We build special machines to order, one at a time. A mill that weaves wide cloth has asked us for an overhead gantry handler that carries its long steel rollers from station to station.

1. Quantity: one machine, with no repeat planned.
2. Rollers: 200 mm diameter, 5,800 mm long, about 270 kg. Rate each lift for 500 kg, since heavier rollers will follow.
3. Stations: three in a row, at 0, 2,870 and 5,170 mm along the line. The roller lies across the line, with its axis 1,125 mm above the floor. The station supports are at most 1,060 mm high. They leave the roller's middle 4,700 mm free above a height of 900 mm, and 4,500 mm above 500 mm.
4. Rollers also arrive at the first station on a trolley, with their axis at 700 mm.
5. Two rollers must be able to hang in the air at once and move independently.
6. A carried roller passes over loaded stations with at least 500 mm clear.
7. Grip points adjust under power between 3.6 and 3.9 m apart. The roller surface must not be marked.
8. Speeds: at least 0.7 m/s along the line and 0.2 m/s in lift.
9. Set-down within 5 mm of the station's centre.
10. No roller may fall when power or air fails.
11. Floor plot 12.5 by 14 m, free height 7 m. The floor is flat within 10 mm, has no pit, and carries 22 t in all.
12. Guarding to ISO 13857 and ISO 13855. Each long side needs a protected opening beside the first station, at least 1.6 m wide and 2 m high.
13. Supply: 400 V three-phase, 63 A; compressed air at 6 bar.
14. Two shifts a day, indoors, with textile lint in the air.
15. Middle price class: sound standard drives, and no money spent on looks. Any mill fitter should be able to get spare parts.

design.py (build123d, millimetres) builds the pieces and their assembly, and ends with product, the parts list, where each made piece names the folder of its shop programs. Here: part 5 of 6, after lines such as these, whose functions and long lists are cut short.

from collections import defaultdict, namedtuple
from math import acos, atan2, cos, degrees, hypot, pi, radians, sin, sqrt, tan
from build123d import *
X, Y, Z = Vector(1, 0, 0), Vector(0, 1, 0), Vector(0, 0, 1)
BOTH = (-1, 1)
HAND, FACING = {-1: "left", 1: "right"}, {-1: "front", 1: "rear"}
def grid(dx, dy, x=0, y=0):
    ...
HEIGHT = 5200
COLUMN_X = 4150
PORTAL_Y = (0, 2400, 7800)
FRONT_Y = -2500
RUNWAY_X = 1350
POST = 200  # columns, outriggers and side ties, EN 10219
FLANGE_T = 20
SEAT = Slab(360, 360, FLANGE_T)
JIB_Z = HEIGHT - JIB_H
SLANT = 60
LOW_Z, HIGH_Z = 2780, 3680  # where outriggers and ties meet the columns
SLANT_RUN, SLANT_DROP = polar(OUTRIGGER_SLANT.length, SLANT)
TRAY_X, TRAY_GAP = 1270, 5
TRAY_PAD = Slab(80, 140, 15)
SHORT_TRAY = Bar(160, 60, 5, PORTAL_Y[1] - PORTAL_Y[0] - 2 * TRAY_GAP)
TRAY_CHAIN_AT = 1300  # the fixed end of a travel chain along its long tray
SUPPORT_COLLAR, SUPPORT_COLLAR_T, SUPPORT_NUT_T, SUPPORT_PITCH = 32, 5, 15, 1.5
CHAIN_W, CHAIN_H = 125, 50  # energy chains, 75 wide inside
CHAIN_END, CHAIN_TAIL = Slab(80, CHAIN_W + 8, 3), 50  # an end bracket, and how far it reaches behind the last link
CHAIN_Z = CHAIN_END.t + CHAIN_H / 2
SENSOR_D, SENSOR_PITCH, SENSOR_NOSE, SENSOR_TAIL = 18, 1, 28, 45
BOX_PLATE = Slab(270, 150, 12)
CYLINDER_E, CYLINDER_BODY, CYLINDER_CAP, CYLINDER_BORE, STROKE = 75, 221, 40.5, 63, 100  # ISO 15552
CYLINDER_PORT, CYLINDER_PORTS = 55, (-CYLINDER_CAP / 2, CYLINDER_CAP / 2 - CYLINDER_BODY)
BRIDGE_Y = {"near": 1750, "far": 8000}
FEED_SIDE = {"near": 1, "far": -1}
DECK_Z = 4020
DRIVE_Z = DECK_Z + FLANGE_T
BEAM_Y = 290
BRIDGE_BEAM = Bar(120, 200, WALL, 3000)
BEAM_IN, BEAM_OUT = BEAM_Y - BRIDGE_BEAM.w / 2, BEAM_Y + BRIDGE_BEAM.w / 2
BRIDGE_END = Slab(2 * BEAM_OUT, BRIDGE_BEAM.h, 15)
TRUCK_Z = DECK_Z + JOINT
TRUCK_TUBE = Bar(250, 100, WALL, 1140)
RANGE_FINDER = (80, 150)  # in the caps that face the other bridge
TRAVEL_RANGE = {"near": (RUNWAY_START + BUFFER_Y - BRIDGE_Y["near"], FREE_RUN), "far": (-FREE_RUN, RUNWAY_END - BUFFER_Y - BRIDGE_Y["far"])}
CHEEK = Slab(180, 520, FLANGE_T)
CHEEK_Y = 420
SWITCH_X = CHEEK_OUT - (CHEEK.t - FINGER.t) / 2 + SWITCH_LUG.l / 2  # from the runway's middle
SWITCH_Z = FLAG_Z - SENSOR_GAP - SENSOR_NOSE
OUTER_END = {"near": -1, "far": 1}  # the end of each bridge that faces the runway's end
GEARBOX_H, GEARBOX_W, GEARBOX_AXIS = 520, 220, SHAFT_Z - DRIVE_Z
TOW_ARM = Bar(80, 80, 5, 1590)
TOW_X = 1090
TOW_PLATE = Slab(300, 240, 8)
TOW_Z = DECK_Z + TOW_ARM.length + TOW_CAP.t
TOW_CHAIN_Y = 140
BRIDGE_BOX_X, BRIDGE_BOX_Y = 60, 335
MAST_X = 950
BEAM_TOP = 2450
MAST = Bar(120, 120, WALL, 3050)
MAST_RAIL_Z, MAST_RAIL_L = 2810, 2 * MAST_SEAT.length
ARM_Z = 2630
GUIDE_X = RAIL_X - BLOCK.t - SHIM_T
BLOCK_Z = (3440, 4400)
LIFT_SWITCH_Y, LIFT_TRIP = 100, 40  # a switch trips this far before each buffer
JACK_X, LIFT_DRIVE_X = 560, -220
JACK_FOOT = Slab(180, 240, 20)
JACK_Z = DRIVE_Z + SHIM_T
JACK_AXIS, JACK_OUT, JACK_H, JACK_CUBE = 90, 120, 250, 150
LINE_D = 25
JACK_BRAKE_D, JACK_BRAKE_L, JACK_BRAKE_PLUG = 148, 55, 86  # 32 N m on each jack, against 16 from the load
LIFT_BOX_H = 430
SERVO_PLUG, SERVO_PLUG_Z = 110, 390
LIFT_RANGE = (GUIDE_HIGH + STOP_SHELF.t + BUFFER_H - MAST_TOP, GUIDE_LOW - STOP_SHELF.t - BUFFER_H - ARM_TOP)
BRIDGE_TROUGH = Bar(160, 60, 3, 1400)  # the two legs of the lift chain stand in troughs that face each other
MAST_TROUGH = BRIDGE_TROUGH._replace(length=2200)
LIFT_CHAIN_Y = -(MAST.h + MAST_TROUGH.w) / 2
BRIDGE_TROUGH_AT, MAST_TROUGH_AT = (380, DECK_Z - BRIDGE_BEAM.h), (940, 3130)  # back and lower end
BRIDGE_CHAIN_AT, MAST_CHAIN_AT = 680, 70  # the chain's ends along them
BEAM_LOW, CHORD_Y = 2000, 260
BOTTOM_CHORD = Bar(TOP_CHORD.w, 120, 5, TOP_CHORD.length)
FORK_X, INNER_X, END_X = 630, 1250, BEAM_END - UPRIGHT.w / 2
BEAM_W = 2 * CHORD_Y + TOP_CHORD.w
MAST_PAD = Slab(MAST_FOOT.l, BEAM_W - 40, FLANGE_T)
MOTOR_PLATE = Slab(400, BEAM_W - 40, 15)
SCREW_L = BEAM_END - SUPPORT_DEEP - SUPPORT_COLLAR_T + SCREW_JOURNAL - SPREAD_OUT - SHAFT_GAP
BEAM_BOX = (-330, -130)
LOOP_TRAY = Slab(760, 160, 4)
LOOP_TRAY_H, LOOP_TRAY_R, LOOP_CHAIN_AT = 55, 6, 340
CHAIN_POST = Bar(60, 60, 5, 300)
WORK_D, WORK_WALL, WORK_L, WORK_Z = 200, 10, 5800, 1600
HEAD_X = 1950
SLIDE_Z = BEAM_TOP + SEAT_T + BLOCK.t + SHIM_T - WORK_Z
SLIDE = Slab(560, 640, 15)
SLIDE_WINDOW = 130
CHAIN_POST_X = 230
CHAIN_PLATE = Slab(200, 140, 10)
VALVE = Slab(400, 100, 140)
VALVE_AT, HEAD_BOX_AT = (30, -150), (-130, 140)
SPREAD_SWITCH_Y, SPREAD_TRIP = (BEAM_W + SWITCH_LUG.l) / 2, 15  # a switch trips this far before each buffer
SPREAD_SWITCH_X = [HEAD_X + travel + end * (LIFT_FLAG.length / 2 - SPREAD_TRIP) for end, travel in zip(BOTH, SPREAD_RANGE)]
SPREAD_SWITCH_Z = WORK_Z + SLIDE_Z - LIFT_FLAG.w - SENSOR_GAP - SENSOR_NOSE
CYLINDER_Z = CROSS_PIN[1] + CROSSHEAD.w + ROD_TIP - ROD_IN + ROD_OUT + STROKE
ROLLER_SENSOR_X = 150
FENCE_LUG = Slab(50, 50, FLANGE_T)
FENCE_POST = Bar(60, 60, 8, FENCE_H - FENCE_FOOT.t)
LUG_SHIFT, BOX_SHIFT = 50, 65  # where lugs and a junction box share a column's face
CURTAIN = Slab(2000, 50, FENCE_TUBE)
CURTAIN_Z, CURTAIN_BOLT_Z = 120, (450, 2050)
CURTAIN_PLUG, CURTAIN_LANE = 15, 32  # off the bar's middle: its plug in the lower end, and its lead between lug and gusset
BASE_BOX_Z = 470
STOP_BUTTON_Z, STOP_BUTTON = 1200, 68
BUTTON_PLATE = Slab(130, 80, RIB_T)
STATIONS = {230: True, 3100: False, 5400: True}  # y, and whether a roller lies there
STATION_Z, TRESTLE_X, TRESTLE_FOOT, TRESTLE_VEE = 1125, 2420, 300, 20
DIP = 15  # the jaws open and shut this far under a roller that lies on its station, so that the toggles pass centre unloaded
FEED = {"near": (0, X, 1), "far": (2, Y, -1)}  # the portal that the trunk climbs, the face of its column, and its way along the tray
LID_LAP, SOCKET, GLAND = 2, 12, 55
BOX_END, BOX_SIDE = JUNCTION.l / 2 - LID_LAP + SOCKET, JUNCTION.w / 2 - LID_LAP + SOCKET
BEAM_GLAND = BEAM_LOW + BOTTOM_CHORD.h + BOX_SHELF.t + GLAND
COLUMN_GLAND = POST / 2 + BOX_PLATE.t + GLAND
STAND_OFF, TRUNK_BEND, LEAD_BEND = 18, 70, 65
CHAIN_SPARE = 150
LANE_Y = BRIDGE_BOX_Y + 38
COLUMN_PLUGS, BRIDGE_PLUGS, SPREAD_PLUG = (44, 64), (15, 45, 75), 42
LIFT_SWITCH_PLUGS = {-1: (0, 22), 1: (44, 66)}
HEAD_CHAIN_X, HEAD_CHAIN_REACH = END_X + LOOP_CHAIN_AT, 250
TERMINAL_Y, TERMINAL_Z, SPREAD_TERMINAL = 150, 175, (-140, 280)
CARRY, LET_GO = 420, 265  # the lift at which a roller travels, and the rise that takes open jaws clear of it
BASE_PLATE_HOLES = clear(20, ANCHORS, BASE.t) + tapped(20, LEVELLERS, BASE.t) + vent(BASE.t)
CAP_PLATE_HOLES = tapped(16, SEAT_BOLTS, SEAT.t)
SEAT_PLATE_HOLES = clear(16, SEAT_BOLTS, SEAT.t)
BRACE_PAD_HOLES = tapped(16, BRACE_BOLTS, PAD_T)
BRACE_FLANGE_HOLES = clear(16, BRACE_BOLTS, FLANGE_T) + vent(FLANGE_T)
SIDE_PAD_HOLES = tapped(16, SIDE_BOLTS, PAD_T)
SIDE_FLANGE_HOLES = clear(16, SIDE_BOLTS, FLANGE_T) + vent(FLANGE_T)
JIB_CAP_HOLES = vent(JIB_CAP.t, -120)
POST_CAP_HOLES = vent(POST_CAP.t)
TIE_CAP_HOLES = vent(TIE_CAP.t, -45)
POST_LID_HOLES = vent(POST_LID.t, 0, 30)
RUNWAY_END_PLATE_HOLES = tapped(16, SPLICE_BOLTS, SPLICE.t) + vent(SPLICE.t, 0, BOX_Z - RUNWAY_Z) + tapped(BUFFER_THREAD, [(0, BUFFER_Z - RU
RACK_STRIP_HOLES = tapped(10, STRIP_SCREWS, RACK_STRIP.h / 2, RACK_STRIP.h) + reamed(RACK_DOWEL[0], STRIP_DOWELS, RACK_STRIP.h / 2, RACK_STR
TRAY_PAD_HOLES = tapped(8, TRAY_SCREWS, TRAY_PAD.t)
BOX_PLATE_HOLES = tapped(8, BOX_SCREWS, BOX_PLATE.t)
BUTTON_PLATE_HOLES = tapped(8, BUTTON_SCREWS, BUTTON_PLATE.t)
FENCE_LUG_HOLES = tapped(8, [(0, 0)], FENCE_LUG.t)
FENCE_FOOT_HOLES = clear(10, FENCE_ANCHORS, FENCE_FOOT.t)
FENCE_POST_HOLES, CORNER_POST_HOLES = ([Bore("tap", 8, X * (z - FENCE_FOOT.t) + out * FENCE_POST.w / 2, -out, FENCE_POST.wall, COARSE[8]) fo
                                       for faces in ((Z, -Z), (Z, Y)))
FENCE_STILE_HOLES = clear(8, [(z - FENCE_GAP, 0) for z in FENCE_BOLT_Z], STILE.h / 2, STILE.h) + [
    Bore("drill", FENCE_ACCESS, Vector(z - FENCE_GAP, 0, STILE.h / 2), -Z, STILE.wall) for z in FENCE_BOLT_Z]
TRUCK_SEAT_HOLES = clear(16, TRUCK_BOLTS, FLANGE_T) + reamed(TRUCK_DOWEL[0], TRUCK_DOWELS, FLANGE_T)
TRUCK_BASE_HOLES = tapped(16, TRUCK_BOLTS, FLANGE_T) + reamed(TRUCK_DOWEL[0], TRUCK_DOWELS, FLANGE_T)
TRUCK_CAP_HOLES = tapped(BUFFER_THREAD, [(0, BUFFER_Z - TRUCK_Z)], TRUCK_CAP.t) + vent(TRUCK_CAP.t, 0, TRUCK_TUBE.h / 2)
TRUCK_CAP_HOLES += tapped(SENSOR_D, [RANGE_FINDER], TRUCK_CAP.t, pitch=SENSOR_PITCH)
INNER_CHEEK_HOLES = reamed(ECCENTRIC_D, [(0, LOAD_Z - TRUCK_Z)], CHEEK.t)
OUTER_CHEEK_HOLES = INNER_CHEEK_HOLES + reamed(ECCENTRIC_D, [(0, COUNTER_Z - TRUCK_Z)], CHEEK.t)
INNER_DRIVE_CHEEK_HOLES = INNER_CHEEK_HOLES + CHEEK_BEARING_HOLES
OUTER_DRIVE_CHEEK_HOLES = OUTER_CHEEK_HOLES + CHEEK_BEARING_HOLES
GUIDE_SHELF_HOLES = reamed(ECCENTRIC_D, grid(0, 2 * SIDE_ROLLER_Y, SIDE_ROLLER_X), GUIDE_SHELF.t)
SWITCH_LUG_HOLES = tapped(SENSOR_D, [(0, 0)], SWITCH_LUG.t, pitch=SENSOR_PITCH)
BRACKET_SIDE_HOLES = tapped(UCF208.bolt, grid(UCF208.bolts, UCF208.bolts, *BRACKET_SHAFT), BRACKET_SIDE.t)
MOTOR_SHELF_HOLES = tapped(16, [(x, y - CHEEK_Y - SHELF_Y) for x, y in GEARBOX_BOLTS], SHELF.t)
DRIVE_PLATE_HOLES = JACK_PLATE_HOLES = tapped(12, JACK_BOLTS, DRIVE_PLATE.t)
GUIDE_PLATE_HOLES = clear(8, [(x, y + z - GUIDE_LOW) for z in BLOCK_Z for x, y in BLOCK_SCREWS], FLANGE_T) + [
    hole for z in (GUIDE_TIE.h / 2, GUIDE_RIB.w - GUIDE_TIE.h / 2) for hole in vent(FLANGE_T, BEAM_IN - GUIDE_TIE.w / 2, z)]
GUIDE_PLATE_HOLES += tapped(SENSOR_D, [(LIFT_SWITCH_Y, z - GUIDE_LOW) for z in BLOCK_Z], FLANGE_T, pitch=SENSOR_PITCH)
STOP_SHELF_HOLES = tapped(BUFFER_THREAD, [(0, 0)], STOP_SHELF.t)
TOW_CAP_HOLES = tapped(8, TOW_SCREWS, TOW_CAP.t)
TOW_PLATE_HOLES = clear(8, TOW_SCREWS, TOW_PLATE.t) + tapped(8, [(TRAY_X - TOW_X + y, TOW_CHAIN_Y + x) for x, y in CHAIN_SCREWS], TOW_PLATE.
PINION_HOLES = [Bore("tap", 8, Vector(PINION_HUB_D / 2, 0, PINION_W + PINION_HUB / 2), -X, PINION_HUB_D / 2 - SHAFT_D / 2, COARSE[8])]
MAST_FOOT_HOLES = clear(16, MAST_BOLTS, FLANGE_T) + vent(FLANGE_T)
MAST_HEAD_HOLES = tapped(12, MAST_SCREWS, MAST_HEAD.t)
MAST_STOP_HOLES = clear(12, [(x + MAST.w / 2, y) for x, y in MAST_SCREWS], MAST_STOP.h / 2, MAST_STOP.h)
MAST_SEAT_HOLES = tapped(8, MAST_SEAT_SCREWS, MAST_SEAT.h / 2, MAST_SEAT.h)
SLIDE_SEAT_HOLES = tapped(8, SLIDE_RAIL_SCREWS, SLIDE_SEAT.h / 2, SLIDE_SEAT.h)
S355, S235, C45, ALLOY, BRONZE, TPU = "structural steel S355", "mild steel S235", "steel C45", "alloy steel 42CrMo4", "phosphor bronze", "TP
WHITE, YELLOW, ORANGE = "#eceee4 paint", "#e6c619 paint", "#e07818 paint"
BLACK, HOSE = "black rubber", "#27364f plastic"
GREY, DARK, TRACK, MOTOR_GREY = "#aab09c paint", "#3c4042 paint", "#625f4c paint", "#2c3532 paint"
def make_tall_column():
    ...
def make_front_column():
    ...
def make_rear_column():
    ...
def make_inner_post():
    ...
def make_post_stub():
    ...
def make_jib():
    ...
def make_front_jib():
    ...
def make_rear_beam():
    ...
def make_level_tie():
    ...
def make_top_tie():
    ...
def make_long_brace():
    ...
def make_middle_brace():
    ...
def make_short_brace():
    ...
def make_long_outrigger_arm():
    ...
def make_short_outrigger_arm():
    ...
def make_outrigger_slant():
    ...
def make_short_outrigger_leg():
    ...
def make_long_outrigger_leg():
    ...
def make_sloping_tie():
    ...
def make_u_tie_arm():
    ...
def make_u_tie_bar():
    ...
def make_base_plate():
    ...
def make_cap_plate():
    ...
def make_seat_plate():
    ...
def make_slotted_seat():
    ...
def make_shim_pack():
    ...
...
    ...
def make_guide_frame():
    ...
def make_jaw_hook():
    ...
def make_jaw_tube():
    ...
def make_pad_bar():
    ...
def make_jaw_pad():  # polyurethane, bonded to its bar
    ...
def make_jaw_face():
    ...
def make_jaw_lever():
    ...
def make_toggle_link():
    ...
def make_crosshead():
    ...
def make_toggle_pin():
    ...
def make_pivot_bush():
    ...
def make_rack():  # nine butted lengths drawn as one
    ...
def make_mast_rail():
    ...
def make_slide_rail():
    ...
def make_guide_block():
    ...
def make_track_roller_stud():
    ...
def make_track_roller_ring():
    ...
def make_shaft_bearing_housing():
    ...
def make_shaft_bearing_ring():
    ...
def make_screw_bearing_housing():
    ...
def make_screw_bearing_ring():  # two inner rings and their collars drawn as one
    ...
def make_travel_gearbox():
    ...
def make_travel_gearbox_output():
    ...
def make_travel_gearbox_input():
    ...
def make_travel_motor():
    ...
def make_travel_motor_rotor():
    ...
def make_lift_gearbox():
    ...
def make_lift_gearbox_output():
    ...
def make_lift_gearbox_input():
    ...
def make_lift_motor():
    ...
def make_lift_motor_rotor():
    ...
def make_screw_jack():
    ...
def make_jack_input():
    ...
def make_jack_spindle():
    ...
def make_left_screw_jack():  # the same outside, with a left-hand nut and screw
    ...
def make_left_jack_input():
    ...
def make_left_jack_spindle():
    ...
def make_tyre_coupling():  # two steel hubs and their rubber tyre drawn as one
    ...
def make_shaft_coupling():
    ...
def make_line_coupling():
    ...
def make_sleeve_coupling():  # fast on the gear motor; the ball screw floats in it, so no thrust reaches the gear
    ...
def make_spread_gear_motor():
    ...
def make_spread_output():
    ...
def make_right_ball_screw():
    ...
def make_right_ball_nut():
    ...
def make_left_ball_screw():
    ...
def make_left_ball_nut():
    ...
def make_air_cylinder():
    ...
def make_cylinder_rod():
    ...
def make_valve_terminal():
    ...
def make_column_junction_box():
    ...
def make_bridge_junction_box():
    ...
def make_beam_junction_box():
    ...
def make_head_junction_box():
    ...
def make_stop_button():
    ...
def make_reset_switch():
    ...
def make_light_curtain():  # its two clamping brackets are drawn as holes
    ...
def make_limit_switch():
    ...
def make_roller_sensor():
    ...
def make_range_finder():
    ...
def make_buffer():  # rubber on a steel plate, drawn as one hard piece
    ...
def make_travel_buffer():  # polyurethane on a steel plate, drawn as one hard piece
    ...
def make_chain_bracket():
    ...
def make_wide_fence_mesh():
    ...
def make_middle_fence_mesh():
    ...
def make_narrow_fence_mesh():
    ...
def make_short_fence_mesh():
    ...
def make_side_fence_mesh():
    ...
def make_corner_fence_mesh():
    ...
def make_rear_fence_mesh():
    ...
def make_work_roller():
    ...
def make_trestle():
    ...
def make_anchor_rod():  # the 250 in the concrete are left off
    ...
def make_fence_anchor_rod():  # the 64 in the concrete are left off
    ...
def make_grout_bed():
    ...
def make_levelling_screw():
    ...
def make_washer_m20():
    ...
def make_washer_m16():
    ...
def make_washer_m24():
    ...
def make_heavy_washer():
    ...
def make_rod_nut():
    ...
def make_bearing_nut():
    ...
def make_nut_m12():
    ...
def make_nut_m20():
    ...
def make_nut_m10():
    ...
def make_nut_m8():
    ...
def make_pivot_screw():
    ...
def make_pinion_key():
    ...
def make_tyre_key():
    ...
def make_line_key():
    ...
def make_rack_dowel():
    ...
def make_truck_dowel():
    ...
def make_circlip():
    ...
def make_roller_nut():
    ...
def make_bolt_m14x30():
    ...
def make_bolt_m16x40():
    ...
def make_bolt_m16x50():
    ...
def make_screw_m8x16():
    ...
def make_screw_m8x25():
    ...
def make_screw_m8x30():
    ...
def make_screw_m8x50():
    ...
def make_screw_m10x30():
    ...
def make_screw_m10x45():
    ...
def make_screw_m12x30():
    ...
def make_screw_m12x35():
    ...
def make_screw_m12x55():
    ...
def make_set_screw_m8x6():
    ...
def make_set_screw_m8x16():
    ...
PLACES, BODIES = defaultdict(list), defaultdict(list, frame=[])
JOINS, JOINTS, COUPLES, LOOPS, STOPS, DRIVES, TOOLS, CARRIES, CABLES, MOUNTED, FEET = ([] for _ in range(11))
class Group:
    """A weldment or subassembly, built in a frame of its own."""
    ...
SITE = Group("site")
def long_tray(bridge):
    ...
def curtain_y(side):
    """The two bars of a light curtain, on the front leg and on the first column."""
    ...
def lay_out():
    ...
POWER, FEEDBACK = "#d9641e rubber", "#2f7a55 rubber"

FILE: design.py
TRUNK = [*((15, POWER, across, 8) for across in (-22, -6, 10)), *((9, FEEDBACK, across, -6) for across in (-20, -10, 0)),
         (14, BLACK, 13, -8), (12, HOSE, 24, 7)]  # power and encoder for each of three motors, control, air
LIFT_TRUNK = [(9, FEEDBACK, -22, 0), (15, POWER, -9, 0), (14, BLACK, 7, 0), (12, HOSE, 21, 0)]
MOTOR_LEADS = [(15, POWER, -16, 0), (9, FEEDBACK, 16, 0)]  # power with brake, and encoder
SENSOR_LEAD, BRAKE_LEAD = [(5, BLACK, 0, 0)], [(6, BLACK, 0, 0)]
CHAIN = [(CHAIN_H / 2, "black plastic", *spot) for spot in grid(CHAIN_W - CHAIN_H / 2, CHAIN_H / 2)]  # its two side bands, without links and crossbars


def route(group, corners, across, offset, radius):
    """Tangent points of a line through corners (body, point); between two bodies it is one free loop."""
    bodies, spots = [body for body, _ in corners], [Vector(spot) for _, spot in corners]
    ways = [(b - a).normalized() for a, b in zip(spots, spots[1:])]
    points = [(bodies[0], spots[0], ways[0], across)]
    for k, (before, after) in enumerate(zip(ways, ways[1:]), 1):
        angle = before.get_angle(after)
        lead = radius * tan(radians(angle / 2))
        if bodies[k] == bodies[k - 1]:
            points.append((bodies[k], spots[k] - before * lead, before, across))
        across = across.rotate(Axis((0, 0, 0), before.cross(after)), angle)
        if bodies[k] == bodies[k + 1]:
            points.append((bodies[k], spots[k] + after * lead, after, across))
    points.append((bodies[-1], spots[-1], ways[-1], across))
    return [[body, group.point(spot + side * offset[0] + way.cross(side) * offset[1]), group.way(way)] for body, spot, way, side in points]


def lay(group, lines, corners, across=Z, radius=20):
    CABLES.extend({"d": d, "finish": finish, "through": route(group, corners, across, offset, radius)} for d, finish, *offset in lines)


def on(body, *spots):
    return [(body, spot) for spot in spots]


def energy_chain(group, fixed, start, moving, end, reach):
    """A chain between its brackets at start and end, whose loop stands out by reach from start; gives the loop's corners."""
    start, end, way = Vector(start), Vector(end), reach.normalized()
    loop = on(fixed, start + reach) + on(moving, end + way * (start + reach - end).dot(way))
    lay(group, CHAIN, on(fixed, start) + loop + on(moving, end), way.cross(end - start).normalized(), TRUNK_BEND)
    return loop


def trunks(bridge):
    feed, (number, out, way) = FEED_SIDE[bridge], FEED[bridge]
    site, body, beam = Group(bridge, Pos(0, BRIDGE_Y[bridge], 0)), f"{bridge} bridge", f"{bridge} beam"
    post, beside = Vector(feed * COLUMN_X, PORTAL_Y[number] - BRIDGE_Y[bridge], 0), -60
    low, high = HEIGHT + TRAY_PAD.t + SHORT_TRAY.wall + CHAIN_Z, TOW_Z + TOW_PLATE.t + CHAIN_Z
    wall, past_cap = POST / 2 + STAND_OFF, SEAT.l / 2 + 2 * STAND_OFF
    climb = [post + out * r + Z.cross(out) * aside + Z * z for r, aside, z in (
        (COLUMN_GLAND, BOX_SHIFT, BASE_BOX_Z + BOX_END), (COLUMN_GLAND, BOX_SHIFT, 750), (wall, BOX_SHIFT, 950), (wall, BOX_SHIFT, 3000), (wall, beside, 3400),
        (wall, beside, JIB_Z - 350), (past_cap, beside, JIB_Z - 150), (past_cap, beside, low))]
    lane = post.Y + way * beside
    climb += [(climb[-1].X, lane, low)] * bool(out.Y)
    fixed, tow = (long_tray(bridge) * Pos(TRAY_CHAIN_AT, 0, 0)).position.Y - BRIDGE_Y[bridge], BEAM_Y + way * TOW_CHAIN_Y
    longest = max(abs(tow + travel - fixed) for travel in TRAVEL_RANGE[bridge])
    loop = energy_chain(site, "frame", (feed * TRAY_X, fixed, low), body, (feed * TRAY_X, tow, high), Y * (way * (CHAIN_SPARE + longest / 2) + (tow - fixed) / 2))
    x, z = feed * (TOW_X - TOW_ARM.w / 2 - STAND_OFF), DECK_Z + BOX_PLATE.t + GLAND
    over = x - feed * 3 * STAND_OFF
    lay(site, TRUNK, on("frame", *climb, (feed * TRAY_X, lane, low)) + loop
        + on(body, (feed * TRAY_X, BEAM_Y, high), (over, BEAM_Y, high), (over, BEAM_Y, high - 200), (x, BEAM_Y, high - 350), (x, BEAM_Y, z + 400),
             (x, LANE_Y, z + 200), (x, LANE_Y, z), (BRIDGE_BOX_X + feed * BOX_END, LANE_Y, z)), Z.cross(out), TRUNK_BEND)

    def by_mast(x, z, y=LIFT_CHAIN_Y):
        return -feed * x, y, z

    x0, z0 = BRIDGE_TROUGH_AT[0] + BRIDGE_TROUGH.wall + CHAIN_Z, BRIDGE_TROUGH_AT[1] + BRIDGE_CHAIN_AT
    x1, z1 = MAST_TROUGH_AT[0] - MAST_TROUGH.wall - CHAIN_Z, MAST_TROUGH_AT[1] + MAST_CHAIN_AT
    mouth, cross, (box_x, box_y) = BRIDGE_TROUGH_AT[0] + BRIDGE_TROUGH.h + STAND_OFF, z + 150, BEAM_BOX
    edge, drop = MAST_X + MAST.w / 2 + STAND_OFF, MAST_X + MAST_PAD.l / 2 + 3 * STAND_OFF
    loop = energy_chain(site, body, by_mast(x0, z0), beam, by_mast(x1, z1), Z * (CHAIN_SPARE - LIFT_RANGE[0] / 2))
    lay(site, LIFT_TRUNK, on(body, (BRIDGE_BOX_X - feed * BOX_END, LANE_Y, z), by_mast(mouth, z, LANE_Y), by_mast(mouth, cross, LANE_Y), by_mast(mouth, cross),
                             by_mast(mouth, cross + 95), by_mast(x0, z0 - TRUNK_BEND)) + loop
        + on(beam, by_mast(x1, z1 - 120), by_mast(edge, z1 - 260), by_mast(edge, MAST_RAIL_Z), by_mast(drop, ARM_Z), by_mast(drop, BEAM_GLAND),
             by_mast(MAST_X, BEAM_GLAND), by_mast(FORK_X, BEAM_GLAND, box_y), (box_x - feed * BOX_END, box_y, BEAM_GLAND)), Y, TRUNK_BEND)

def bridge_leads(bridge):
    site, body = Group(bridge, Pos(0, BRIDGE_Y[bridge], 0)), f"{bridge} bridge"
    y, z = BRIDGE_BOX_Y, DECK_Z + BOX_PLATE.t + GLAND
    top, terminal = DRIVE_Z + GEARBOX_H + TERMINAL_Z, TERMINAL_Y - CHEEK_Y
    lay(site, MOTOR_LEADS, on(body, (0, y - BOX_SIDE, z), (0, terminal + 100, z), (0, terminal + 100, top), (0, terminal, top)), X, LEAD_BEND)
    top = JACK_Z + LIFT_BOX_H + SERVO_PLUG_Z
    lay(site, MOTOR_LEADS, on(body, (BRIDGE_BOX_X - BOX_END, BEAM_Y, z), (LIFT_DRIVE_X, BEAM_Y, z), (LIFT_DRIVE_X, BEAM_Y, top), (LIFT_DRIVE_X, SERVO_PLUG, top)), Z, LEAD_BEND)
    for side in BOTH:
        outer, behind, corner = OUTER_END[bridge], y + BOX_SIDE + 25, side * (BRIDGE_BEAM.length / 2 + BRIDGE_END.t + 25)
        switch, finder, eye = side * (RUNWAY_X + SWITCH_X), side * RUNWAY_X - outer * RANGE_FINDER[0], TRUCK_Z + RANGE_FINDER[1]
        ends = {outer: [(corner, outer * CHEEK.l, SWITCH_Z - 100), (switch, outer * CHEEK_Y, SWITCH_Z - 100), (switch, outer * CHEEK_Y, SWITCH_Z - SENSOR_TAIL)],
                -outer: [(corner, -outer * CHEEK.l, eye), (finder, -outer * CHEEK.l, eye), (finder, -outer * (TRUCK_TUBE.length / 2 - SENSOR_TAIL), eye)]}
        for end, along in zip(BOTH, BRIDGE_PLUGS):
            x, low = BRIDGE_BOX_X + side * along, DECK_Z - BRIDGE_BEAM.h + STAND_OFF + 4 * end
            lay(site, SENSOR_LEAD, on(body, (x, y + BOX_SIDE, z), (x, behind, z), (x, behind, low), (x, BEAM_OUT + STAND_OFF, low),
                                      (corner, BEAM_OUT + STAND_OFF, low), (corner, end * CHEEK.l, low), *ends[end]))
        x, brake, plug = BRIDGE_BOX_X + side * BRIDGE_PLUGS[-1], side * (JACK_X + (JACK_CUBE + JACK_BRAKE_L) / 2), JACK_Z + JACK_AXIS + JACK_BRAKE_PLUG
        lay(site, BRAKE_LEAD, on(body, (x, y + BOX_SIDE, z), (x, behind, z), (brake, behind, z), (brake, behind, plug + 40), (brake, 0, plug + 40), (brake, 0, plug)))
        for k, (height, along) in enumerate(zip(BLOCK_Z, LIFT_SWITCH_PLUGS[side])):
            plug, x, lane, over = side * (GUIDE_X - FLANGE_T - SENSOR_TAIL), BRIDGE_BOX_X + along, JACK_FOOT.w / 2 + 30 + 10 * side * k, z + 30
            turn = plug - side * 60 + 10 * k
            lay(site, SENSOR_LEAD, on(body, (x, y - BOX_SIDE, z), (x, lane + 50, z), (x, lane, over), (turn, lane, over), (turn, LIFT_SWITCH_Y - 10, over),
                                      (turn, LIFT_SWITCH_Y, height), (plug, LIFT_SWITCH_Y, height)))
    (x, y), top = BEAM_BOX, BEAM_TOP + MOTOR_PLATE.t + SPREAD_TERMINAL[1]
    lay(site, MOTOR_LEADS, on(f"{bridge} beam", (x, y + BOX_SIDE, BEAM_GLAND), (x, 25, BEAM_GLAND), (x, 25, top), (SPREAD_TERMINAL[0], 25, top)), X, LEAD_BEND)
    for k, switch in zip(BOTH, SPREAD_SWITCH_X):
        plug, tail = x + k * SPREAD_PLUG, SPREAD_SWITCH_Z - SENSOR_TAIL
        back, lane = BEAM_W / 2 + 5, tail - 35 - 4 * k
        lay(site, SENSOR_LEAD, on(f"{bridge} beam", (plug, y + BOX_SIDE, BEAM_GLAND), (plug, back, BEAM_GLAND), (plug, back, lane), (switch - 150, back, lane),
                                  (switch, SPREAD_SWITCH_Y, lane), (switch, SPREAD_SWITCH_Y, tail)))


def head_leads(bridge, side):
    site, beam, head = Group(bridge, Pos(0, BRIDGE_Y[bridge], 0)), f"{bridge} beam", f"{bridge} {HAND[side]} head"

    def on_head(*spots):
        return on(head, *[(side * (HEAD_X + x), y, WORK_Z + z) for x, y, z in spots])

    deck = SLIDE_Z + SLIDE.t
    low, high, gland = BEAM_TOP + TRAY_PAD.t + LOOP_TRAY.t + CHAIN_Z, deck + CHAIN_POST.length + CHAIN_PLATE.t + CHAIN_Z, deck + GLAND
    (box_x, box_y), valve_y = HEAD_BOX_AT, VALVE_AT[1] + VALVE.w / 2
    x, back, chord, over = BEAM_BOX[0] + side * 70, BEAM_W / 2 + STAND_OFF, BEAM_LOW + BOTTOM_CHORD.h / 2, low + LOOP_TRAY_H
    loop = energy_chain(site, beam, (side * HEAD_CHAIN_X, 0, low), *on_head((CHAIN_POST_X - CHAIN_POST.w, 0, high))[0], X * side * HEAD_CHAIN_REACH)
    way_up = on(beam, (x, BEAM_BOX[1] + BOX_SIDE, BEAM_GLAND), (x, back, BEAM_GLAND), (x + side * 150, back, BEAM_GLAND), (x + side * 400, back, chord),
                (side * END_X, back, chord), (side * END_X, back, over), (side * END_X, 0, over), (side * (END_X + 120), 0, over), (side * (HEAD_CHAIN_X - CHAIN_END.l), 0, low))
    way_up += loop + on_head((box_x, 0, high), (box_x, 0, high - 110), (box_x, -25, high - 170), (box_x, -25, gland))
    lay(site, [(12, BLACK, 7, 0)], way_up + on_head((box_x, box_y - BOX_SIDE, gland)), Z, TRUNK_BEND)
    lay(site, [(12, HOSE, -7, 0)], way_up[:-3] + on_head((box_x, 0, gland), (box_x, valve_y, gland)), Z, TRUNK_BEND)
    lay(site, SENSOR_LEAD, on_head((-80, box_y - BOX_SIDE, gland), (-80, valve_y, gland)))
    window, sensor = SLIDE_WINDOW / 2 - STAND_OFF, CYLINDER_Z + SENSOR_TAIL
    lay(site, SENSOR_LEAD, on_head((box_x + BOX_END, box_y - 30, gland), (window, box_y - 30, gland), (window, 0, gland), (window, 0, sensor + 140),
                                   (ROLLER_SENSOR_X, 0, sensor + 50), (ROLLER_SENSOR_X, 0, sensor)))
    lay(site, SENSOR_LEAD, on_head((box_x + BOX_END, box_y - 50, gland), (25, box_y - 50, gland), (25, 25, gland), (25, 25, CYLINDER_Z + CYLINDER_BODY)))
    for x, y, port in zip((20, 0), (-145, -115), CYLINDER_PORTS):
        under, z = SLIDE_Z - 22, CYLINDER_Z - port
        lay(site, [(8, HOSE, 0, 0)], on_head((x, valve_y, gland), (x, -window, gland), (x, -window, under), (x, y, under), (0, y, z), (0, -CYLINDER_PORT, z)), radius=26)


def safety_leads(side):
    """Stop buttons, light curtain and reset switch of one side; x counts outward from the columns' middle."""
    def lead(*spots):
        lay(SITE, SENSOR_LEAD, on("frame", *[(side * (COLUMN_X + x), y, z) for x, y, z in spots]))

    def along_outrigger(x, off):
        shin = LOW_Z - SLANT_DROP + off * tan(radians(45 - SLANT / 2))
        return (x, FRONT_Y - off, shin), (x, FRONT_Y + SLANT_RUN - off * tan(radians(SLANT / 2)), LOW_Z + off)

    def under_bar(y, way, lane):
        plug, low = y - way * CURTAIN_PLUG, CURTAIN_Z - 40
        return (bar, plug, CURTAIN_Z), (bar, plug, low), (lane, y + way * CURTAIN_LANE, low)

    (near, far), gland, top, bottom = COLUMN_PLUGS, COLUMN_GLAND, BASE_BOX_Z + BOX_END, BASE_BOX_Z - BOX_END
    wall, button, bar = POST / 2 + STAND_OFF, POST / 2 + BUTTON_PLATE.t + 30, POST / 2 + FENCE_LUG.t + CURTAIN.t / 2
    over, under, back = STOP_BUTTON_Z + STOP_BUTTON / 2, bottom - 40, curtain_y(side)[1] + CURTAIN.w / 2
    inner, outer = POST / 2 + 5, POST / 2 + 12  # two lanes between the tubes and the curtain's bars keep the leads out of its beams
    shin, knee = along_outrigger(outer, -CURTAIN_LANE)
    curtain = *under_bar(FRONT_Y, 1, outer), shin, knee
    x, y = FENCE_POST.w / 2 + BUTTON_PLATE.t + 30, (PORTAL_Y[0] + PORTAL_Y[1]) / 2
    reset = (x, y, STOP_BUTTON_Z - STOP_BUTTON / 2), (x, y, 1050), (x - 35, y, 950), (x - 35, y, under), (x - 35, 2 * POST, under)
    if side > 0:
        lead((0, FRONT_Y - button, over), *along_outrigger(0, button), (0, -2 * POST, LOW_Z + button), (gland, -POST, LOW_Z + button),
             (gland, BOX_SHIFT - near, LOW_Z + button), (gland, BOX_SHIFT - near, top))
        lead(*curtain, (outer, -2 * POST, knee[2]), (gland, -POST, knee[2]), (gland, BOX_SHIFT - far, knee[2]), (gland, BOX_SHIFT - far, top))
        lead((bar, back, under), (bar, back + 15, under), (gland, BOX_SHIFT - near, under), (gland, BOX_SHIFT - near, bottom))
        lead(*reset, (gland, POST, under), (gland, BOX_SHIFT + far, under), (gland, BOX_SHIFT + far, bottom))
    else:
        lead((0, FRONT_Y + button, over), *along_outrigger(0, -button), (0, -2 * POST, LOW_Z - button), (near, -gland, LOW_Z - 2 * POST), (near, -gland, top))
        lead(*curtain, (outer, -gland, knee[2]), (outer, -gland, 950), (far, -gland, 750), (far, -gland, top))
        lead(*under_bar(0, -1, inner), (inner, -CURTAIN_LANE, under), (inner, -wall, under), (far, -gland, under), (far, -gland, bottom))
        lead(*reset, (outer, POST, under), (outer, -POST, under), (near, -POST - STAND_OFF, under), (near, -gland, under), (near, -gland, bottom))
    y, gap = PORTAL_Y[2], PORTAL_Y[2] + (POST + FENCE_LUG.t) / 2
    lead((-button, y + STOP_BUTTON / 2, STOP_BUTTON_Z), (-button, gap, STOP_BUTTON_Z), (BOX_SHIFT - far, gap, STOP_BUTTON_Z), (BOX_SHIFT - far, gap, 950),
         (BOX_SHIFT - far, y + gland, 750), (BOX_SHIFT - far, y + gland, top))


def wire_up():
    for side in BOTH:
        safety_leads(side)
    for bridge in BRIDGE_Y:
        trunks(bridge)
        bridge_leads(bridge)
        for side in BOTH:
            head_leads(bridge, side)


# ================================================================ the product
GUIDE = "profile rail and carriage 35, standard, rail cut to length, 49.5 kN"
TRACK_ROLLER = "stud track roller NUKR 72, cylindrical ring, sealed"
TRAVEL_MOTOR = "brake motor IEC 100, 400 V 2.2 kW, 1450 rpm, with safety-rated multiturn encoder and thermal protector"
TRAVEL_GEARBOX = "helical bevel gearbox 22:1, double output shaft 40"
LIFT_MOTOR = "servo motor 142, 400 V 7.5 kW, 24 N m, 3000 rpm, with 55 N m spring brake, absolute encoder and thermal protector"
LIFT_GEARBOX = "bevel gearbox 2:1, double output shaft 25"
JACK = "bevel gear ball screw jack 2:1, 25 kN, with safety nut and 32 N m spring brake 24 V 40 W, travelling screw 40 x 20, "
SPREAD_MOTOR = "worm gear motor 7.5:1, 400 V 370 W, with brake, absolute multiturn encoder and thermal protector"
BALL_SCREW = "ball screw and nut 32 x 10, ends machined for FK25 and a key, "
SCREW_END = [(LINE_D, SUPPORT_PITCH, SCREW_L - 22, SCREW_L)]
SUPPORT_UNIT = "fixed bearing unit FK25, two angular contact bearings, 20 kN axial"
MESH = "welded steel wire mesh 40 x 60 x 3, cut to size"
CLOSE_MESH = "welded steel wire mesh 40 x 40 x 3, cut to size"
CYLINDER = "pneumatic cylinder with check valve fittings, two reed switches and a spring end lock at the front, released by air, bore 63, stroke 100, 6 bar"


def threads(holes, male=()):
    listed = [{"male": False, "d": hole.d, "pitch": hole.pitch, "from": list(hole.at), "to": list(hole.at + hole.along * hole.depth)} for hole in holes if hole.kind == "tap"]
    listed += [{"male": True, "d": d, "pitch": pitch, "from": [0, 0, z0], "to": [0, 0, z1]} for d, pitch, z0, z1 in male]
    return {"threads": listed} if listed else {}


def made(folder, finish, holes=(), material=S355):
    return {"folder": folder, "material": material, "finish": finish, **threads(holes)}


def bought(name, material, finish, grams, holes=(), male=()):
    return {"bought": name, "material": material, "finish": finish, "grams": grams, **threads(holes, male)}


def copies(name, piece):
    return [place * piece for place in PLACES[name]]


def show():
    first, free, stocked = STATIONS
    down = STATION_Z - WORK_Z

    def grips(bridge, stroke):
        return {f"{bridge} {hand} grip": stroke for hand in HAND.values()}

    return [{"move": {"near lift": CARRY, "far lift": CARRY, **grips("far", STROKE)}, "seconds": 0.7},
            {"move": {"near travel": first - BRIDGE_Y["near"], "far travel": stocked - BRIDGE_Y["far"], "far spread": -300}, "seconds": 1.3},
            {"move": {"near travel": free - BRIDGE_Y["near"], "far lift": down - DIP}, "seconds": 1.5},
            {"move": {"near lift": down, **grips("far", 0)}, "seconds": 1},
            {"move": {"near lift": down - DIP, "set down": -DIP}, "seconds": 0.2},
            {"move": {**grips("near", STROKE), "far lift": down}, "seconds": 0.5},
            {"move": {"near lift": down + LET_GO, "set down": LET_GO}, "seconds": 0.7},
            {"move": {"near spread": -300}, "seconds": 0.7}]


if __name__ == "__main__":
    lay_out()
    wire_up()
    assembly = Compound(children=[
        *copies("Tall column", make_tall_column()),  # Tall column
        *copies("Front column", make_front_column()),  # Front column
        *copies("Rear column", make_rear_column()),  # Rear column
        *copies("Inner post", make_inner_post()),  # Inner post
        *copies("Post stub", make_post_stub()),  # Post stub
        *copies("Jib", make_jib()),  # Jib
        *copies("Front jib", make_front_jib()),  # Front jib
        *copies("Rear beam", make_rear_beam()),  # Rear beam
        *copies("Level tie", make_level_tie()),  # Level tie
        *copies("Top tie", make_top_tie()),  # Top tie
        *copies("Long brace", make_long_brace()),  # Long brace
        *copies("Middle brace", make_middle_brace()),  # Middle brace
        *copies("Short brace", make_short_brace()),  # Short brace
        *copies("Long outrigger arm", make_long_outrigger_arm()),  # Long outrigger arm
        *copies("Short outrigger arm", make_short_outrigger_arm()),  # Short outrigger arm
        *copies("Outrigger slant", make_outrigger_slant()),  # Outrigger slant
        *copies("Short outrigger leg", make_short_outrigger_leg()),  # Short outrigger leg
        *copies("Long outrigger leg", make_long_outrigger_leg()),  # Long outrigger leg
        *copies("Sloping tie", make_sloping_tie()),  # Sloping tie
        *copies("U tie arm", make_u_tie_arm()),  # U tie arm
        *copies("U tie bar", make_u_tie_bar()),  # U tie bar
        *copies("Base plate", make_base_plate()),  # Base plate
        *copies("Cap plate", make_cap_plate()),  # Cap plate
        *copies("Seat plate", make_seat_plate()),  # Seat plate
        *copies("Slotted seat", make_slotted_seat()),  # Slotted seat
        *copies("Shim pack", make_shim_pack()),  # Shim pack
        *copies("Brace pad", make_brace_pad()),  # Brace pad
        *copies("Brace flange", make_brace_flange()),  # Brace flange
        *copies("Side pad", make_side_pad()),  # Side pad
        *copies("Side flange", make_side_flange()),  # Side flange
        *copies("Jib cap", make_jib_cap()),  # Jib cap
        *copies("Post cap", make_post_cap()),  # Post cap
        *copies("Tie cap", make_tie_cap()),  # Tie cap
        *copies("Fish plate", make_fish_plate()),  # Fish plate
        *copies("Foot gusset", make_foot_gusset()),  # Foot gusset
        *copies("Head gusset", make_head_gusset()),  # Head gusset
        *copies("Jib rib", make_jib_rib()),  # Jib rib
        *copies("Brace rib", make_brace_rib()),  # Brace rib
        *copies("Knee doubler", make_knee_doubler()),  # Knee doubler
        *copies("Shin doubler", make_shin_doubler()),  # Shin doubler
        *copies("Stool web", make_stool_web()),  # Stool web
        *copies("Lifting lug", make_lifting_lug()),  # Lifting lug
        *copies("Box plate", make_box_plate()),  # Box plate
        *copies("Button plate", make_button_plate()),  # Button plate
        *copies("Fence lug", make_fence_lug()),  # Fence lug
        *copies("Curtain stay", make_curtain_stay()),  # Curtain stay
        *copies("Runway box", make_runway_box()),  # Runway box
        *copies("Runway web", make_runway_web()),  # Runway web
        *copies("Short runway web", make_short_runway_web()),  # Short runway web
        *copies("Runway flange", make_runway_flange()),  # Runway flange
        *copies("Short runway flange", make_short_runway_flange()),  # Short runway flange
        *copies("Rack strip", make_rack_strip()),  # Rack strip
        *copies("Splice plate", make_splice_plate()),  # Splice plate
        *copies("Runway end plate", make_runway_end_plate()),  # Runway end plate
        *copies("Stop gusset", make_stop_gusset()),  # Stop gusset
        *copies("Switch flag", make_switch_flag()),  # Switch flag
        *copies("Tray pad", make_tray_pad()),  # Tray pad
        *copies("Short chain tray", make_short_chain_tray()),  # Short chain tray
        *copies("Long chain tray", make_long_chain_tray()),  # Long chain tray
        *copies("Fence post", make_fence_post()),  # Fence post
        *copies("Corner post", make_corner_post()),  # Corner post
        *copies("Fence foot", make_fence_foot()),  # Fence foot
        *copies("Fence stile", make_fence_stile()),  # Fence stile
        *copies("Wide fence rail", make_wide_fence_rail()),  # Wide fence rail
        *copies("Middle fence rail", make_middle_fence_rail()),  # Middle fence rail
        *copies("Narrow fence rail", make_narrow_fence_rail()),  # Narrow fence rail
        *copies("Short fence rail", make_short_fence_rail()),  # Short fence rail
        *copies("Side fence rail", make_side_fence_rail()),  # Side fence rail
        *copies("Corner fence rail", make_corner_fence_rail()),  # Corner fence rail
        *copies("Rear fence rail", make_rear_fence_rail()),  # Rear fence rail
        *copies("Bridge beam", make_bridge_beam()),  # Bridge beam
        *copies("Bridge end plate", make_bridge_end_plate()),  # Bridge end plate
        *copies("Truck seat", make_truck_seat()),  # Truck seat
        *copies("Truck base", make_truck_base()),  # Truck base
        *copies("Truck seat rib", make_brace_rib()),  # Truck seat rib
        *copies("Bridge lug", make_lifting_lug()),  # Bridge lug
        *copies("Bridge box plate", make_box_plate()),  # Bridge box plate
        *copies("Truck tube", make_truck_tube()),  # Truck tube
        *copies("Truck cap", make_truck_cap()),  # Truck cap
        *copies("Outer cheek", make_outer_cheek()),  # Outer cheek
        *copies("Inner cheek", make_inner_cheek()),  # Inner cheek
        *copies("Outer drive cheek", make_outer_drive_cheek()),  # Outer drive cheek
        *copies("Inner drive cheek", make_inner_drive_cheek()),  # Inner drive cheek
        *copies("Middle cheek", make_middle_cheek()),  # Middle cheek
        *copies("Outer cheek rib", make_outer_cheek_rib()),  # Outer cheek rib
        *copies("Middle cheek rib", make_middle_cheek_rib()),  # Middle cheek rib
        *copies("Inner cheek rib", make_inner_cheek_rib()),  # Inner cheek rib
        *copies("Cheek skirt", make_cheek_skirt()),  # Cheek skirt
        *copies("Guide shelf", make_guide_shelf()),  # Guide shelf
        *copies("Switch finger", make_switch_finger()),  # Switch finger
        *copies("Switch lug", make_switch_lug()),  # Switch lug
        *copies("Bracket side", make_bracket_side()),  # Bracket side
        *copies("Bracket top", make_bracket_top()),  # Bracket top
        *copies("Bracket front", make_bracket_front()),  # Bracket front
        *copies("Motor shelf", make_motor_shelf()),  # Motor shelf
        *copies("Shelf gusset", make_shelf_gusset()),  # Shelf gusset
        *copies("Eye post", make_eye_post()),  # Eye post
        *copies("Post lid", make_post_lid()),  # Post lid
        *copies("Tow arm", make_tow_arm()),  # Tow arm
        *copies("Tow cap", make_tow_cap()),  # Tow cap
        *copies("Tow plate", make_tow_plate()),  # Tow plate
        *copies("Trough pad", make_fish_plate()),  # Trough pad
        *copies("Bridge trough", make_bridge_trough()),  # Bridge trough
        *copies("Drive plate", make_drive_plate()),  # Drive plate
        *copies("Jack plate", make_jack_plate()),  # Jack plate
        *copies("Guide plate", make_guide_plate()),  # Guide plate
        *copies("Guide rib", make_guide_rib()),  # Guide rib
        *copies("Stop shelf", make_stop_shelf()),  # Stop shelf
        *copies("Guide tie", make_guide_tie()),  # Guide tie
        *copies("Pinion", make_pinion()),  # Pinion
        *copies("Pinion shaft", make_pinion_shaft()),  # Pinion shaft
        *copies("Pinion sleeve", make_pinion_sleeve()),  # Pinion sleeve
        *copies("Cross shaft", make_cross_shaft()),  # Cross shaft
        *copies("Long line shaft", make_long_line_shaft()),  # Long line shaft
        *copies("Short line shaft", make_short_line_shaft()),  # Short line shaft
        *copies("Eccentric bush", make_eccentric_bush()),  # Eccentric bush
        *copies("Mast", make_mast()),  # Mast
        *copies("Mast foot", make_mast_foot()),  # Mast foot
        *copies("Mast head", make_mast_head()),  # Mast head
        *copies("Mast stop", make_mast_stop()),  # Mast stop
        *copies("Lift flag", make_lift_flag()),  # Lift flag
        *copies("Mast trough", make_mast_trough()),  # Mast trough
        *copies("Block shim", make_block_shim()),  # Block shim
        *copies("Drive shim", make_drive_shim()),  # Drive shim
        *copies("Mast gusset", make_foot_gusset()),  # Mast gusset
        *copies("Arm gusset", make_arm_gusset()),  # Arm gusset
        *copies("Mast seat", make_mast_seat()),  # Mast seat
        *copies("Slide seat", make_slide_seat()),  # Slide seat
        *copies("Mast arm", make_mast_arm()),  # Mast arm
        *copies("Arm pad", make_arm_pad()),  # Arm pad
        *copies("Arm cap", make_arm_cap()),  # Arm cap
        *copies("Top chord", make_top_chord()),  # Top chord
        *copies("Bottom chord", make_bottom_chord()),  # Bottom chord
        *copies("Upright", make_upright()),  # Upright
        *copies("Cross member", make_cross_member()),  # Cross member
        *copies("Fork bar", make_fork_bar()),  # Fork bar
        *copies("Chain post", make_chain_post()),  # Chain post
        *copies("Chord cap", make_chord_cap()),  # Chord cap
        *copies("Mast pad", make_mast_pad()),  # Mast pad
        *copies("Motor plate", make_motor_plate()),  # Motor plate
        *copies("Bearing plate", make_bearing_plate()),  # Bearing plate
        *copies("Box shelf", make_box_shelf()),  # Box shelf
        *copies("Loop tray pad", make_tray_pad()),  # Loop tray pad
        *copies("Spread switch lug", make_switch_lug()),  # Spread switch lug
        *copies("Centring fork", make_centring_fork()),  # Centring fork
        *copies("Loop tray", make_loop_tray()),  # Loop tray
        *copies("Slide plate", make_slide_plate()),  # Slide plate
        *copies("Slide rib", make_slide_rib()),  # Slide rib
        *copies("Spread flag", make_lift_flag()),  # Spread flag
        *copies("Chain plate", make_chain_plate()),  # Chain plate
        *copies("Inner hanger", make_inner_hanger()),  # Inner hanger
        *copies("Outer hanger", make_outer_hanger()),  # Outer hanger
        *copies("Cylinder shelf", make_cylinder_shelf()),  # Cylinder shelf
        *copies("Guide frame", make_guide_frame()),  # Guide frame
        *copies("Jaw hook", make_jaw_hook()),  # Jaw hook
        *copies("Jaw tube", make_jaw_tube()),  # Jaw tube
        *copies("Pad bar", make_pad_bar()),  # Pad bar
        *copies("Jaw pad", make_jaw_pad()),  # Jaw pad
        *copies("Jaw face", make_jaw_face()),  # Jaw face
        *copies("Jaw lever", make_jaw_lever()),  # Jaw lever
        *copies("Toggle link", make_toggle_link()),  # Toggle link
        *copies("Crosshead", make_crosshead()),  # Crosshead
        *copies("Toggle pin", make_toggle_pin()),  # Toggle pin
        *copies("Pivot bush", make_pivot_bush()),  # Pivot bush
        *copies("Rack", make_rack()),  # Rack
        *copies("Mast rail", make_mast_rail()),  # Mast rail
        *copies("Slide rail", make_slide_rail()),  # Slide rail
        *copies("Guide block", make_guide_block()),  # Guide block
        *copies("Track roller stud", make_track_roller_stud()),  # Track roller stud
        *copies("Track roller ring", make_track_roller_ring()),  # Track roller ring
        *copies("Shaft bearing housing", make_shaft_bearing_housing()),  # Shaft bearing housing
        *copies("Shaft bearing ring", make_shaft_bearing_ring()),  # Shaft bearing ring
        *copies("Screw bearing housing", make_screw_bearing_housing()),  # Screw bearing housing
        *copies("Screw bearing ring", make_screw_bearing_ring()),  # Screw bearing ring
        *copies("Travel gearbox", make_travel_gearbox()),  # Travel gearbox
        *copies("Travel gearbox output", make_travel_gearbox_output()),  # Travel gearbox output
        *copies("Travel gearbox input", make_travel_gearbox_input()),  # Travel gearbox input
        *copies("Travel motor", make_travel_motor()),  # Travel motor
        *copies("Travel motor rotor", make_travel_motor_rotor()),  # Travel motor rotor
        *copies("Lift gearbox", make_lift_gearbox()),  # Lift gearbox
        *copies("Lift gearbox output", make_lift_gearbox_output()),  # Lift gearbox output
        *copies("Lift gearbox input", make_lift_gearbox_input()),  # Lift gearbox input
        *copies("Lift motor", make_lift_motor()),  # Lift motor
        *copies("Lift motor rotor", make_lift_motor_rotor()),  # Lift motor rotor
        *copies("Screw jack", make_screw_jack()),  # Screw jack
        *copies("Jack input", make_jack_input()),  # Jack input
        *copies("Jack spindle", make_jack_spindle()),  # Jack spindle
        *copies("Left screw jack", make_left_screw_jack()),  # Left screw jack
        *copies("Left jack input", make_left_jack_input()),  # Left jack input
        *copies("Left jack spindle", make_left_jack_spindle()),  # Left jack spindle
        *copies("Tyre coupling", make_tyre_coupling()),  # Tyre coupling
        *copies("Shaft coupling", make_shaft_coupling()),  # Shaft coupling
        *copies("Line coupling", make_line_coupling()),  # Line coupling
        *copies("Sleeve coupling", make_sleeve_coupling()),  # Sleeve coupling
        *copies("Spread gear motor", make_spread_gear_motor()),  # Spread gear motor
        *copies("Spread output", make_spread_output()),  # Spread output
        *copies("Right ball screw", make_right_ball_screw()),  # Right ball screw
        *copies("Right ball nut", make_right_ball_nut()),  # Right ball nut
        *copies("Left ball screw", make_left_ball_screw()),  # Left ball screw
        *copies("Left ball nut", make_left_ball_nut()),  # Left ball nut
        *copies("Air cylinder", make_air_cylinder()),  # Air cylinder
        *copies("Cylinder rod", make_cylinder_rod()),  # Cylinder rod
        *copies("Valve terminal", make_valve_terminal()),  # Valve terminal
        *copies("Column junction box", make_column_junction_box()),  # Column junction box
        *copies("Bridge junction box", make_bridge_junction_box()),  # Bridge junction box
        *copies("Beam junction box", make_beam_junction_box()),  # Beam junction box
        *copies("Head junction box", make_head_junction_box()),  # Head junction box
        *copies("Stop button", make_stop_button()),  # Stop button
        *copies("Reset switch", make_reset_switch()),  # Reset switch
        *copies("Light curtain", make_light_curtain()),  # Light curtain
        *copies("Limit switch", make_limit_switch()),  # Limit switch
        *copies("Roller sensor", make_roller_sensor()),  # Roller sensor
        *copies("Range finder", make_range_finder()),  # Range finder
        *copies("Buffer", make_buffer()),  # Buffer
        *copies("Travel buffer", make_travel_buffer()),  # Travel buffer
        *copies("Chain bracket", make_chain_bracket()),  # Chain bracket
        *copies("Wide fence mesh", make_wide_fence_mesh()),  # Wide fence mesh
        *copies("Middle fence mesh", make_middle_fence_mesh()),  # Middle fence mesh
        *copies("Narrow fence mesh", make_narrow_fence_mesh()),  # Narrow fence mesh
        *copies("Short fence mesh", make_short_fence_mesh()),  # Short fence mesh
        *copies("Side fence mesh", make_side_fence_mesh()),  # Side fence mesh
        *copies("Corner fence mesh", make_corner_fence_mesh()),  # Corner fence mesh
        *copies("Rear fence mesh", make_rear_fence_mesh()),  # Rear fence mesh
        *copies("Work roller", make_work_roller()),  # Work roller
        *copies("Trestle", make_trestle()),  # Trestle
        *copies("Anchor rod", make_anchor_rod()),  # Anchor rod
        *copies("Fence anchor rod", make_fence_anchor_rod()),  # Fence anchor rod
        *copies("Grout bed", make_grout_bed()),  # Grout bed
        *copies("Levelling screw", make_levelling_screw()),  # Levelling screw
        *copies("Washer M20", make_washer_m20()),  # Washer M20
        *copies("Washer M16", make_washer_m16()),  # Washer M16
        *copies("Washer M24", make_washer_m24()),  # Washer M24
        *copies("Heavy washer", make_heavy_washer()),  # Heavy washer
        *copies("Rod nut", make_rod_nut()),  # Rod nut
        *copies("Bearing nut", make_bearing_nut()),  # Bearing nut
        *copies("Nut M12", make_nut_m12()),  # Nut M12
        *copies("Nut M20", make_nut_m20()),  # Nut M20
        *copies("Nut M10", make_nut_m10()),  # Nut M10
        *copies("Nut M8", make_nut_m8()),  # Nut M8
        *copies("Pivot screw", make_pivot_screw()),  # Pivot screw
        *copies("Pinion key", make_pinion_key()),  # Pinion key
        *copies("Tyre key", make_tyre_key()),  # Tyre key
        *copies("Line key", make_line_key()),  # Line key
        *copies("Rack dowel", make_rack_dowel()),  # Rack dowel
        *copies("Truck dowel", make_truck_dowel()),  # Truck dowel
        *copies("Circlip", make_circlip()),  # Circlip
        *copies("Roller nut", make_roller_nut()),  # Roller nut
        *copies("Bolt M14x30", make_bolt_m14x30()),  # Bolt M14x30
        *copies("Bolt M16x40", make_bolt_m16x40()),  # Bolt M16x40
        *copies("Bolt M16x50", make_bolt_m16x50()),  # Bolt M16x50
        *copies("Screw M8x16", make_screw_m8x16()),  # Screw M8x16
        *copies("Screw M8x25", make_screw_m8x25()),  # Screw M8x25
        *copies("Screw M8x30", make_screw_m8x30()),  # Screw M8x30
        *copies("Screw M8x50", make_screw_m8x50()),  # Screw M8x50
        *copies("Screw M10x30", make_screw_m10x30()),  # Screw M10x30
        *copies("Screw M10x45", make_screw_m10x45()),  # Screw M10x45
        *copies("Screw M12x30", make_screw_m12x30()),  # Screw M12x30
        *copies("Screw M12x35", make_screw_m12x35()),  # Screw M12x35
        *copies("Screw M12x55", make_screw_m12x55()),  # Screw M12x55
        *copies("Set screw M8x6", make_set_screw_m8x6()),  # Set screw M8x6
        *copies("Set screw M8x16", make_set_screw_m8x16()),  # Set screw M8x16
    ])

    product = {
        "name": "Overhead gantry handler for long rollers",
        "yearly": 1,
        "pieces": {
            "Tall column": made("tall_column", WHITE),
            "Front column": made("front_column", WHITE),
            "Rear column": made("rear_column", WHITE),
            "Inner post": made("inner_post", WHITE),
            "Post stub": made("post_stub", WHITE),
            "Jib": made("jib", WHITE),
            "Front jib": made("front_jib", WHITE),
            "Rear beam": made("rear_beam", WHITE),
            "Level tie": made("level_tie", WHITE),
            "Top tie": made("top_tie", WHITE),
            "Long brace": made("long_brace", WHITE),
            "Middle brace": made("middle_brace", WHITE),
            "Short brace": made("short_brace", WHITE),
            "Long outrigger arm": made("long_outrigger_arm", WHITE),

            "Short outrigger arm": made("short_outrigger_arm", WHITE),
            "Outrigger slant": made("outrigger_slant", WHITE),
            "Short outrigger leg": made("short_outrigger_leg", WHITE),
            "Long outrigger leg": made("long_outrigger_leg", WHITE),
            "Sloping tie": made("sloping_tie", WHITE),
            "U tie arm": made("u_tie_arm", WHITE),
            "U tie bar": made("u_tie_bar", WHITE),
            "Base plate": made("base_plate", WHITE, BASE_PLATE_HOLES),
            "Cap plate": made("cap_plate", WHITE, CAP_PLATE_HOLES),
            "Seat plate": made("seat_plate", WHITE, SEAT_PLATE_HOLES),
            "Slotted seat": made("slotted_seat", WHITE),
            "Shim pack": made("shim_pack", "zinc steel"),
            "Brace pad": made("brace_pad", WHITE, BRACE_PAD_HOLES),
            "Brace flange": made("brace_flange", WHITE, BRACE_FLANGE_HOLES),
            "Side pad": made("side_pad", WHITE, SIDE_PAD_HOLES),
            "Side flange": made("side_flange", WHITE, SIDE_FLANGE_HOLES),
            "Jib cap": made("jib_cap", WHITE, JIB_CAP_HOLES),
            "Post cap": made("post_cap", WHITE, POST_CAP_HOLES),
            "Tie cap": made("tie_cap", WHITE, TIE_CAP_HOLES),
            "Fish plate": made("fish_plate", WHITE),
            "Foot gusset": made("foot_gusset", WHITE),
            "Head gusset": made("head_gusset", WHITE),
            "Jib rib": made("jib_rib", WHITE),
            "Brace rib": made("brace_rib", WHITE),
            "Knee doubler": made("knee_doubler", WHITE),
            "Shin doubler": made("shin_doubler", WHITE),
            "Stool web": made("stool_web", WHITE),
            "Lifting lug": made("lifting_lug", WHITE),
            "Box plate": made("box_plate", WHITE, BOX_PLATE_HOLES),
            "Button plate": made("button_plate", WHITE, BUTTON_PLATE_HOLES),
            "Fence lug": made("fence_lug", WHITE, FENCE_LUG_HOLES),
            "Curtain stay": made("curtain_stay", WHITE),
            "Runway box": made("runway_box", WHITE),
            "Runway web": made("runway_web", DARK),
            "Short runway web": made("short_runway_web", DARK),
            "Runway flange": made("runway_flange", TRACK),
            "Short runway flange": made("short_runway_flange", TRACK),
            "Rack strip": made("rack_strip", TRACK, RACK_STRIP_HOLES),
            "Splice plate": made("splice_plate", WHITE),
            "Runway end plate": made("runway_end_plate", WHITE, RUNWAY_END_PLATE_HOLES),
            "Stop gusset": made("stop_gusset", WHITE),
            "Switch flag": made("switch_flag", WHITE),
            "Tray pad": made("tray_pad", WHITE, TRAY_PAD_HOLES),
            "Short chain tray": made("short_chain_tray", WHITE),
            "Long chain tray": made("long_chain_tray", WHITE),
            "Fence post": made("fence_post", GREY, FENCE_POST_HOLES),
            "Corner post": made("corner_post", GREY, CORNER_POST_HOLES),
            "Fence foot": made("fence_foot", GREY, FENCE_FOOT_HOLES),
            "Fence stile": made("fence_stile", GREY, FENCE_STILE_HOLES),
            "Wide fence rail": made("wide_fence_rail", GREY),
            "Middle fence rail": made("middle_fence_rail", GREY),
            "Narrow fence rail": made("narrow_fence_rail", GREY),
            "Short fence rail": made("short_fence_rail", GREY),
            "Side fence rail": made("side_fence_rail", GREY),
            "Corner fence rail": made("corner_fence_rail", GREY),
            "Rear fence rail": made("rear_fence_rail", GREY),
            "Bridge beam": made("bridge_beam", YELLOW),
            "Bridge end plate": made("bridge_end_plate", YELLOW),
            "Truck seat": made("truck_seat", YELLOW, TRUCK_SEAT_HOLES),
            "Truck base": made("truck_base", YELLOW, TRUCK_BASE_HOLES),
            "Truck seat rib": made("brace_rib", YELLOW),
            "Bridge lug": made("lifting_lug", YELLOW),
            "Bridge box plate": made("box_plate", YELLOW, BOX_PLATE_HOLES),
            "Truck tube": made("truck_tube", YELLOW),
            "Truck cap": made("truck_cap", YELLOW, TRUCK_CAP_HOLES),
            "Outer cheek": made("outer_cheek", YELLOW, OUTER_CHEEK_HOLES),
            "Inner cheek": made("inner_cheek", YELLOW, INNER_CHEEK_HOLES),
            "Outer drive cheek": made("outer_drive_cheek", YELLOW, OUTER_DRIVE_CHEEK_HOLES),
            "Inner drive cheek": made("inner_drive_cheek", YELLOW, INNER_DRIVE_CHEEK_HOLES),
            "Middle cheek": made("middle_cheek", YELLOW),
            "Outer cheek rib": made("outer_cheek_rib", YELLOW),
            "Middle cheek rib": made("middle_cheek_rib", YELLOW),
            "Inner cheek rib": made("inner_cheek_rib", YELLOW),
            "Cheek skirt": made("cheek_skirt", YELLOW),
            "Guide shelf": made("guide_shelf", YELLOW, GUIDE_SHELF_HOLES),
            "Switch finger": made("switch_finger", YELLOW),
            "Switch lug": made("switch_lug", YELLOW, SWITCH_LUG_HOLES),
            "Bracket side": made("bracket_side", YELLOW, BRACKET_SIDE_HOLES),
            "Bracket top": made("bracket_top", YELLOW),
            "Bracket front": made("bracket_front", YELLOW),
            "Motor shelf": made("motor_shelf", YELLOW, MOTOR_SHELF_HOLES),
            "Shelf gusset": made("shelf_gusset", YELLOW),
            "Eye post": made("eye_post", YELLOW),
            "Post lid": made("post_lid", YELLOW, POST_LID_HOLES),
            "Tow arm": made("tow_arm", YELLOW),
            "Tow cap": made("tow_cap", YELLOW, TOW_CAP_HOLES),
            "Tow plate": made("tow_plate", YELLOW, TOW_PLATE_HOLES),
            "Trough pad": made("fish_plate", YELLOW),
            "Bridge trough": made("bridge_trough", DARK),
            "Drive plate": made("drive_plate", YELLOW, DRIVE_PLATE_HOLES),
            "Jack plate": made("jack_plate", YELLOW, JACK_PLATE_HOLES),
            "Guide plate": made("guide_plate", YELLOW, GUIDE_PLATE_HOLES),
            "Guide rib": made("guide_rib", YELLOW),
            "Stop shelf": made("stop_shelf", YELLOW, STOP_SHELF_HOLES),
            "Guide tie": made("guide_tie", YELLOW),
            "Pinion": made("pinion", "blackened steel", PINION_HOLES, material=ALLOY),
            "Pinion shaft": made("pinion_shaft", "bright steel", material=C45),
            "Pinion sleeve": made("pinion_sleeve", "blackened steel"),
            "Cross shaft": made("cross_shaft", "bright steel", material=C45),
            "Long line shaft": made("long_line_shaft", "bright steel", material=C45),
            "Short line shaft": made("short_line_shaft", "bright steel", material=C45),
            "Eccentric bush": made("eccentric_bush", "blackened steel", material=C45),
            "Mast": made("mast", ORANGE),
            "Mast foot": made("mast_foot", ORANGE, MAST_FOOT_HOLES),
            "Mast head": made("mast_head", ORANGE, MAST_HEAD_HOLES),
            "Mast stop": made("mast_stop", ORANGE, MAST_STOP_HOLES),
            "Lift flag": made("lift_flag", ORANGE),
            "Mast trough": made("mast_trough", DARK),
            "Block shim": made("block_shim", "ground steel"),
            "Drive shim": made("drive_shim", "ground steel"),
            "Mast gusset": made("foot_gusset", ORANGE),
            "Arm gusset": made("arm_gusset", ORANGE),
            "Mast seat": made("mast_seat", ORANGE, MAST_SEAT_HOLES),
            "Slide seat": made("slide_seat", ORANGE, SLIDE_SEAT_HOLES),
            "Mast arm": made("mast_arm", ORANGE),
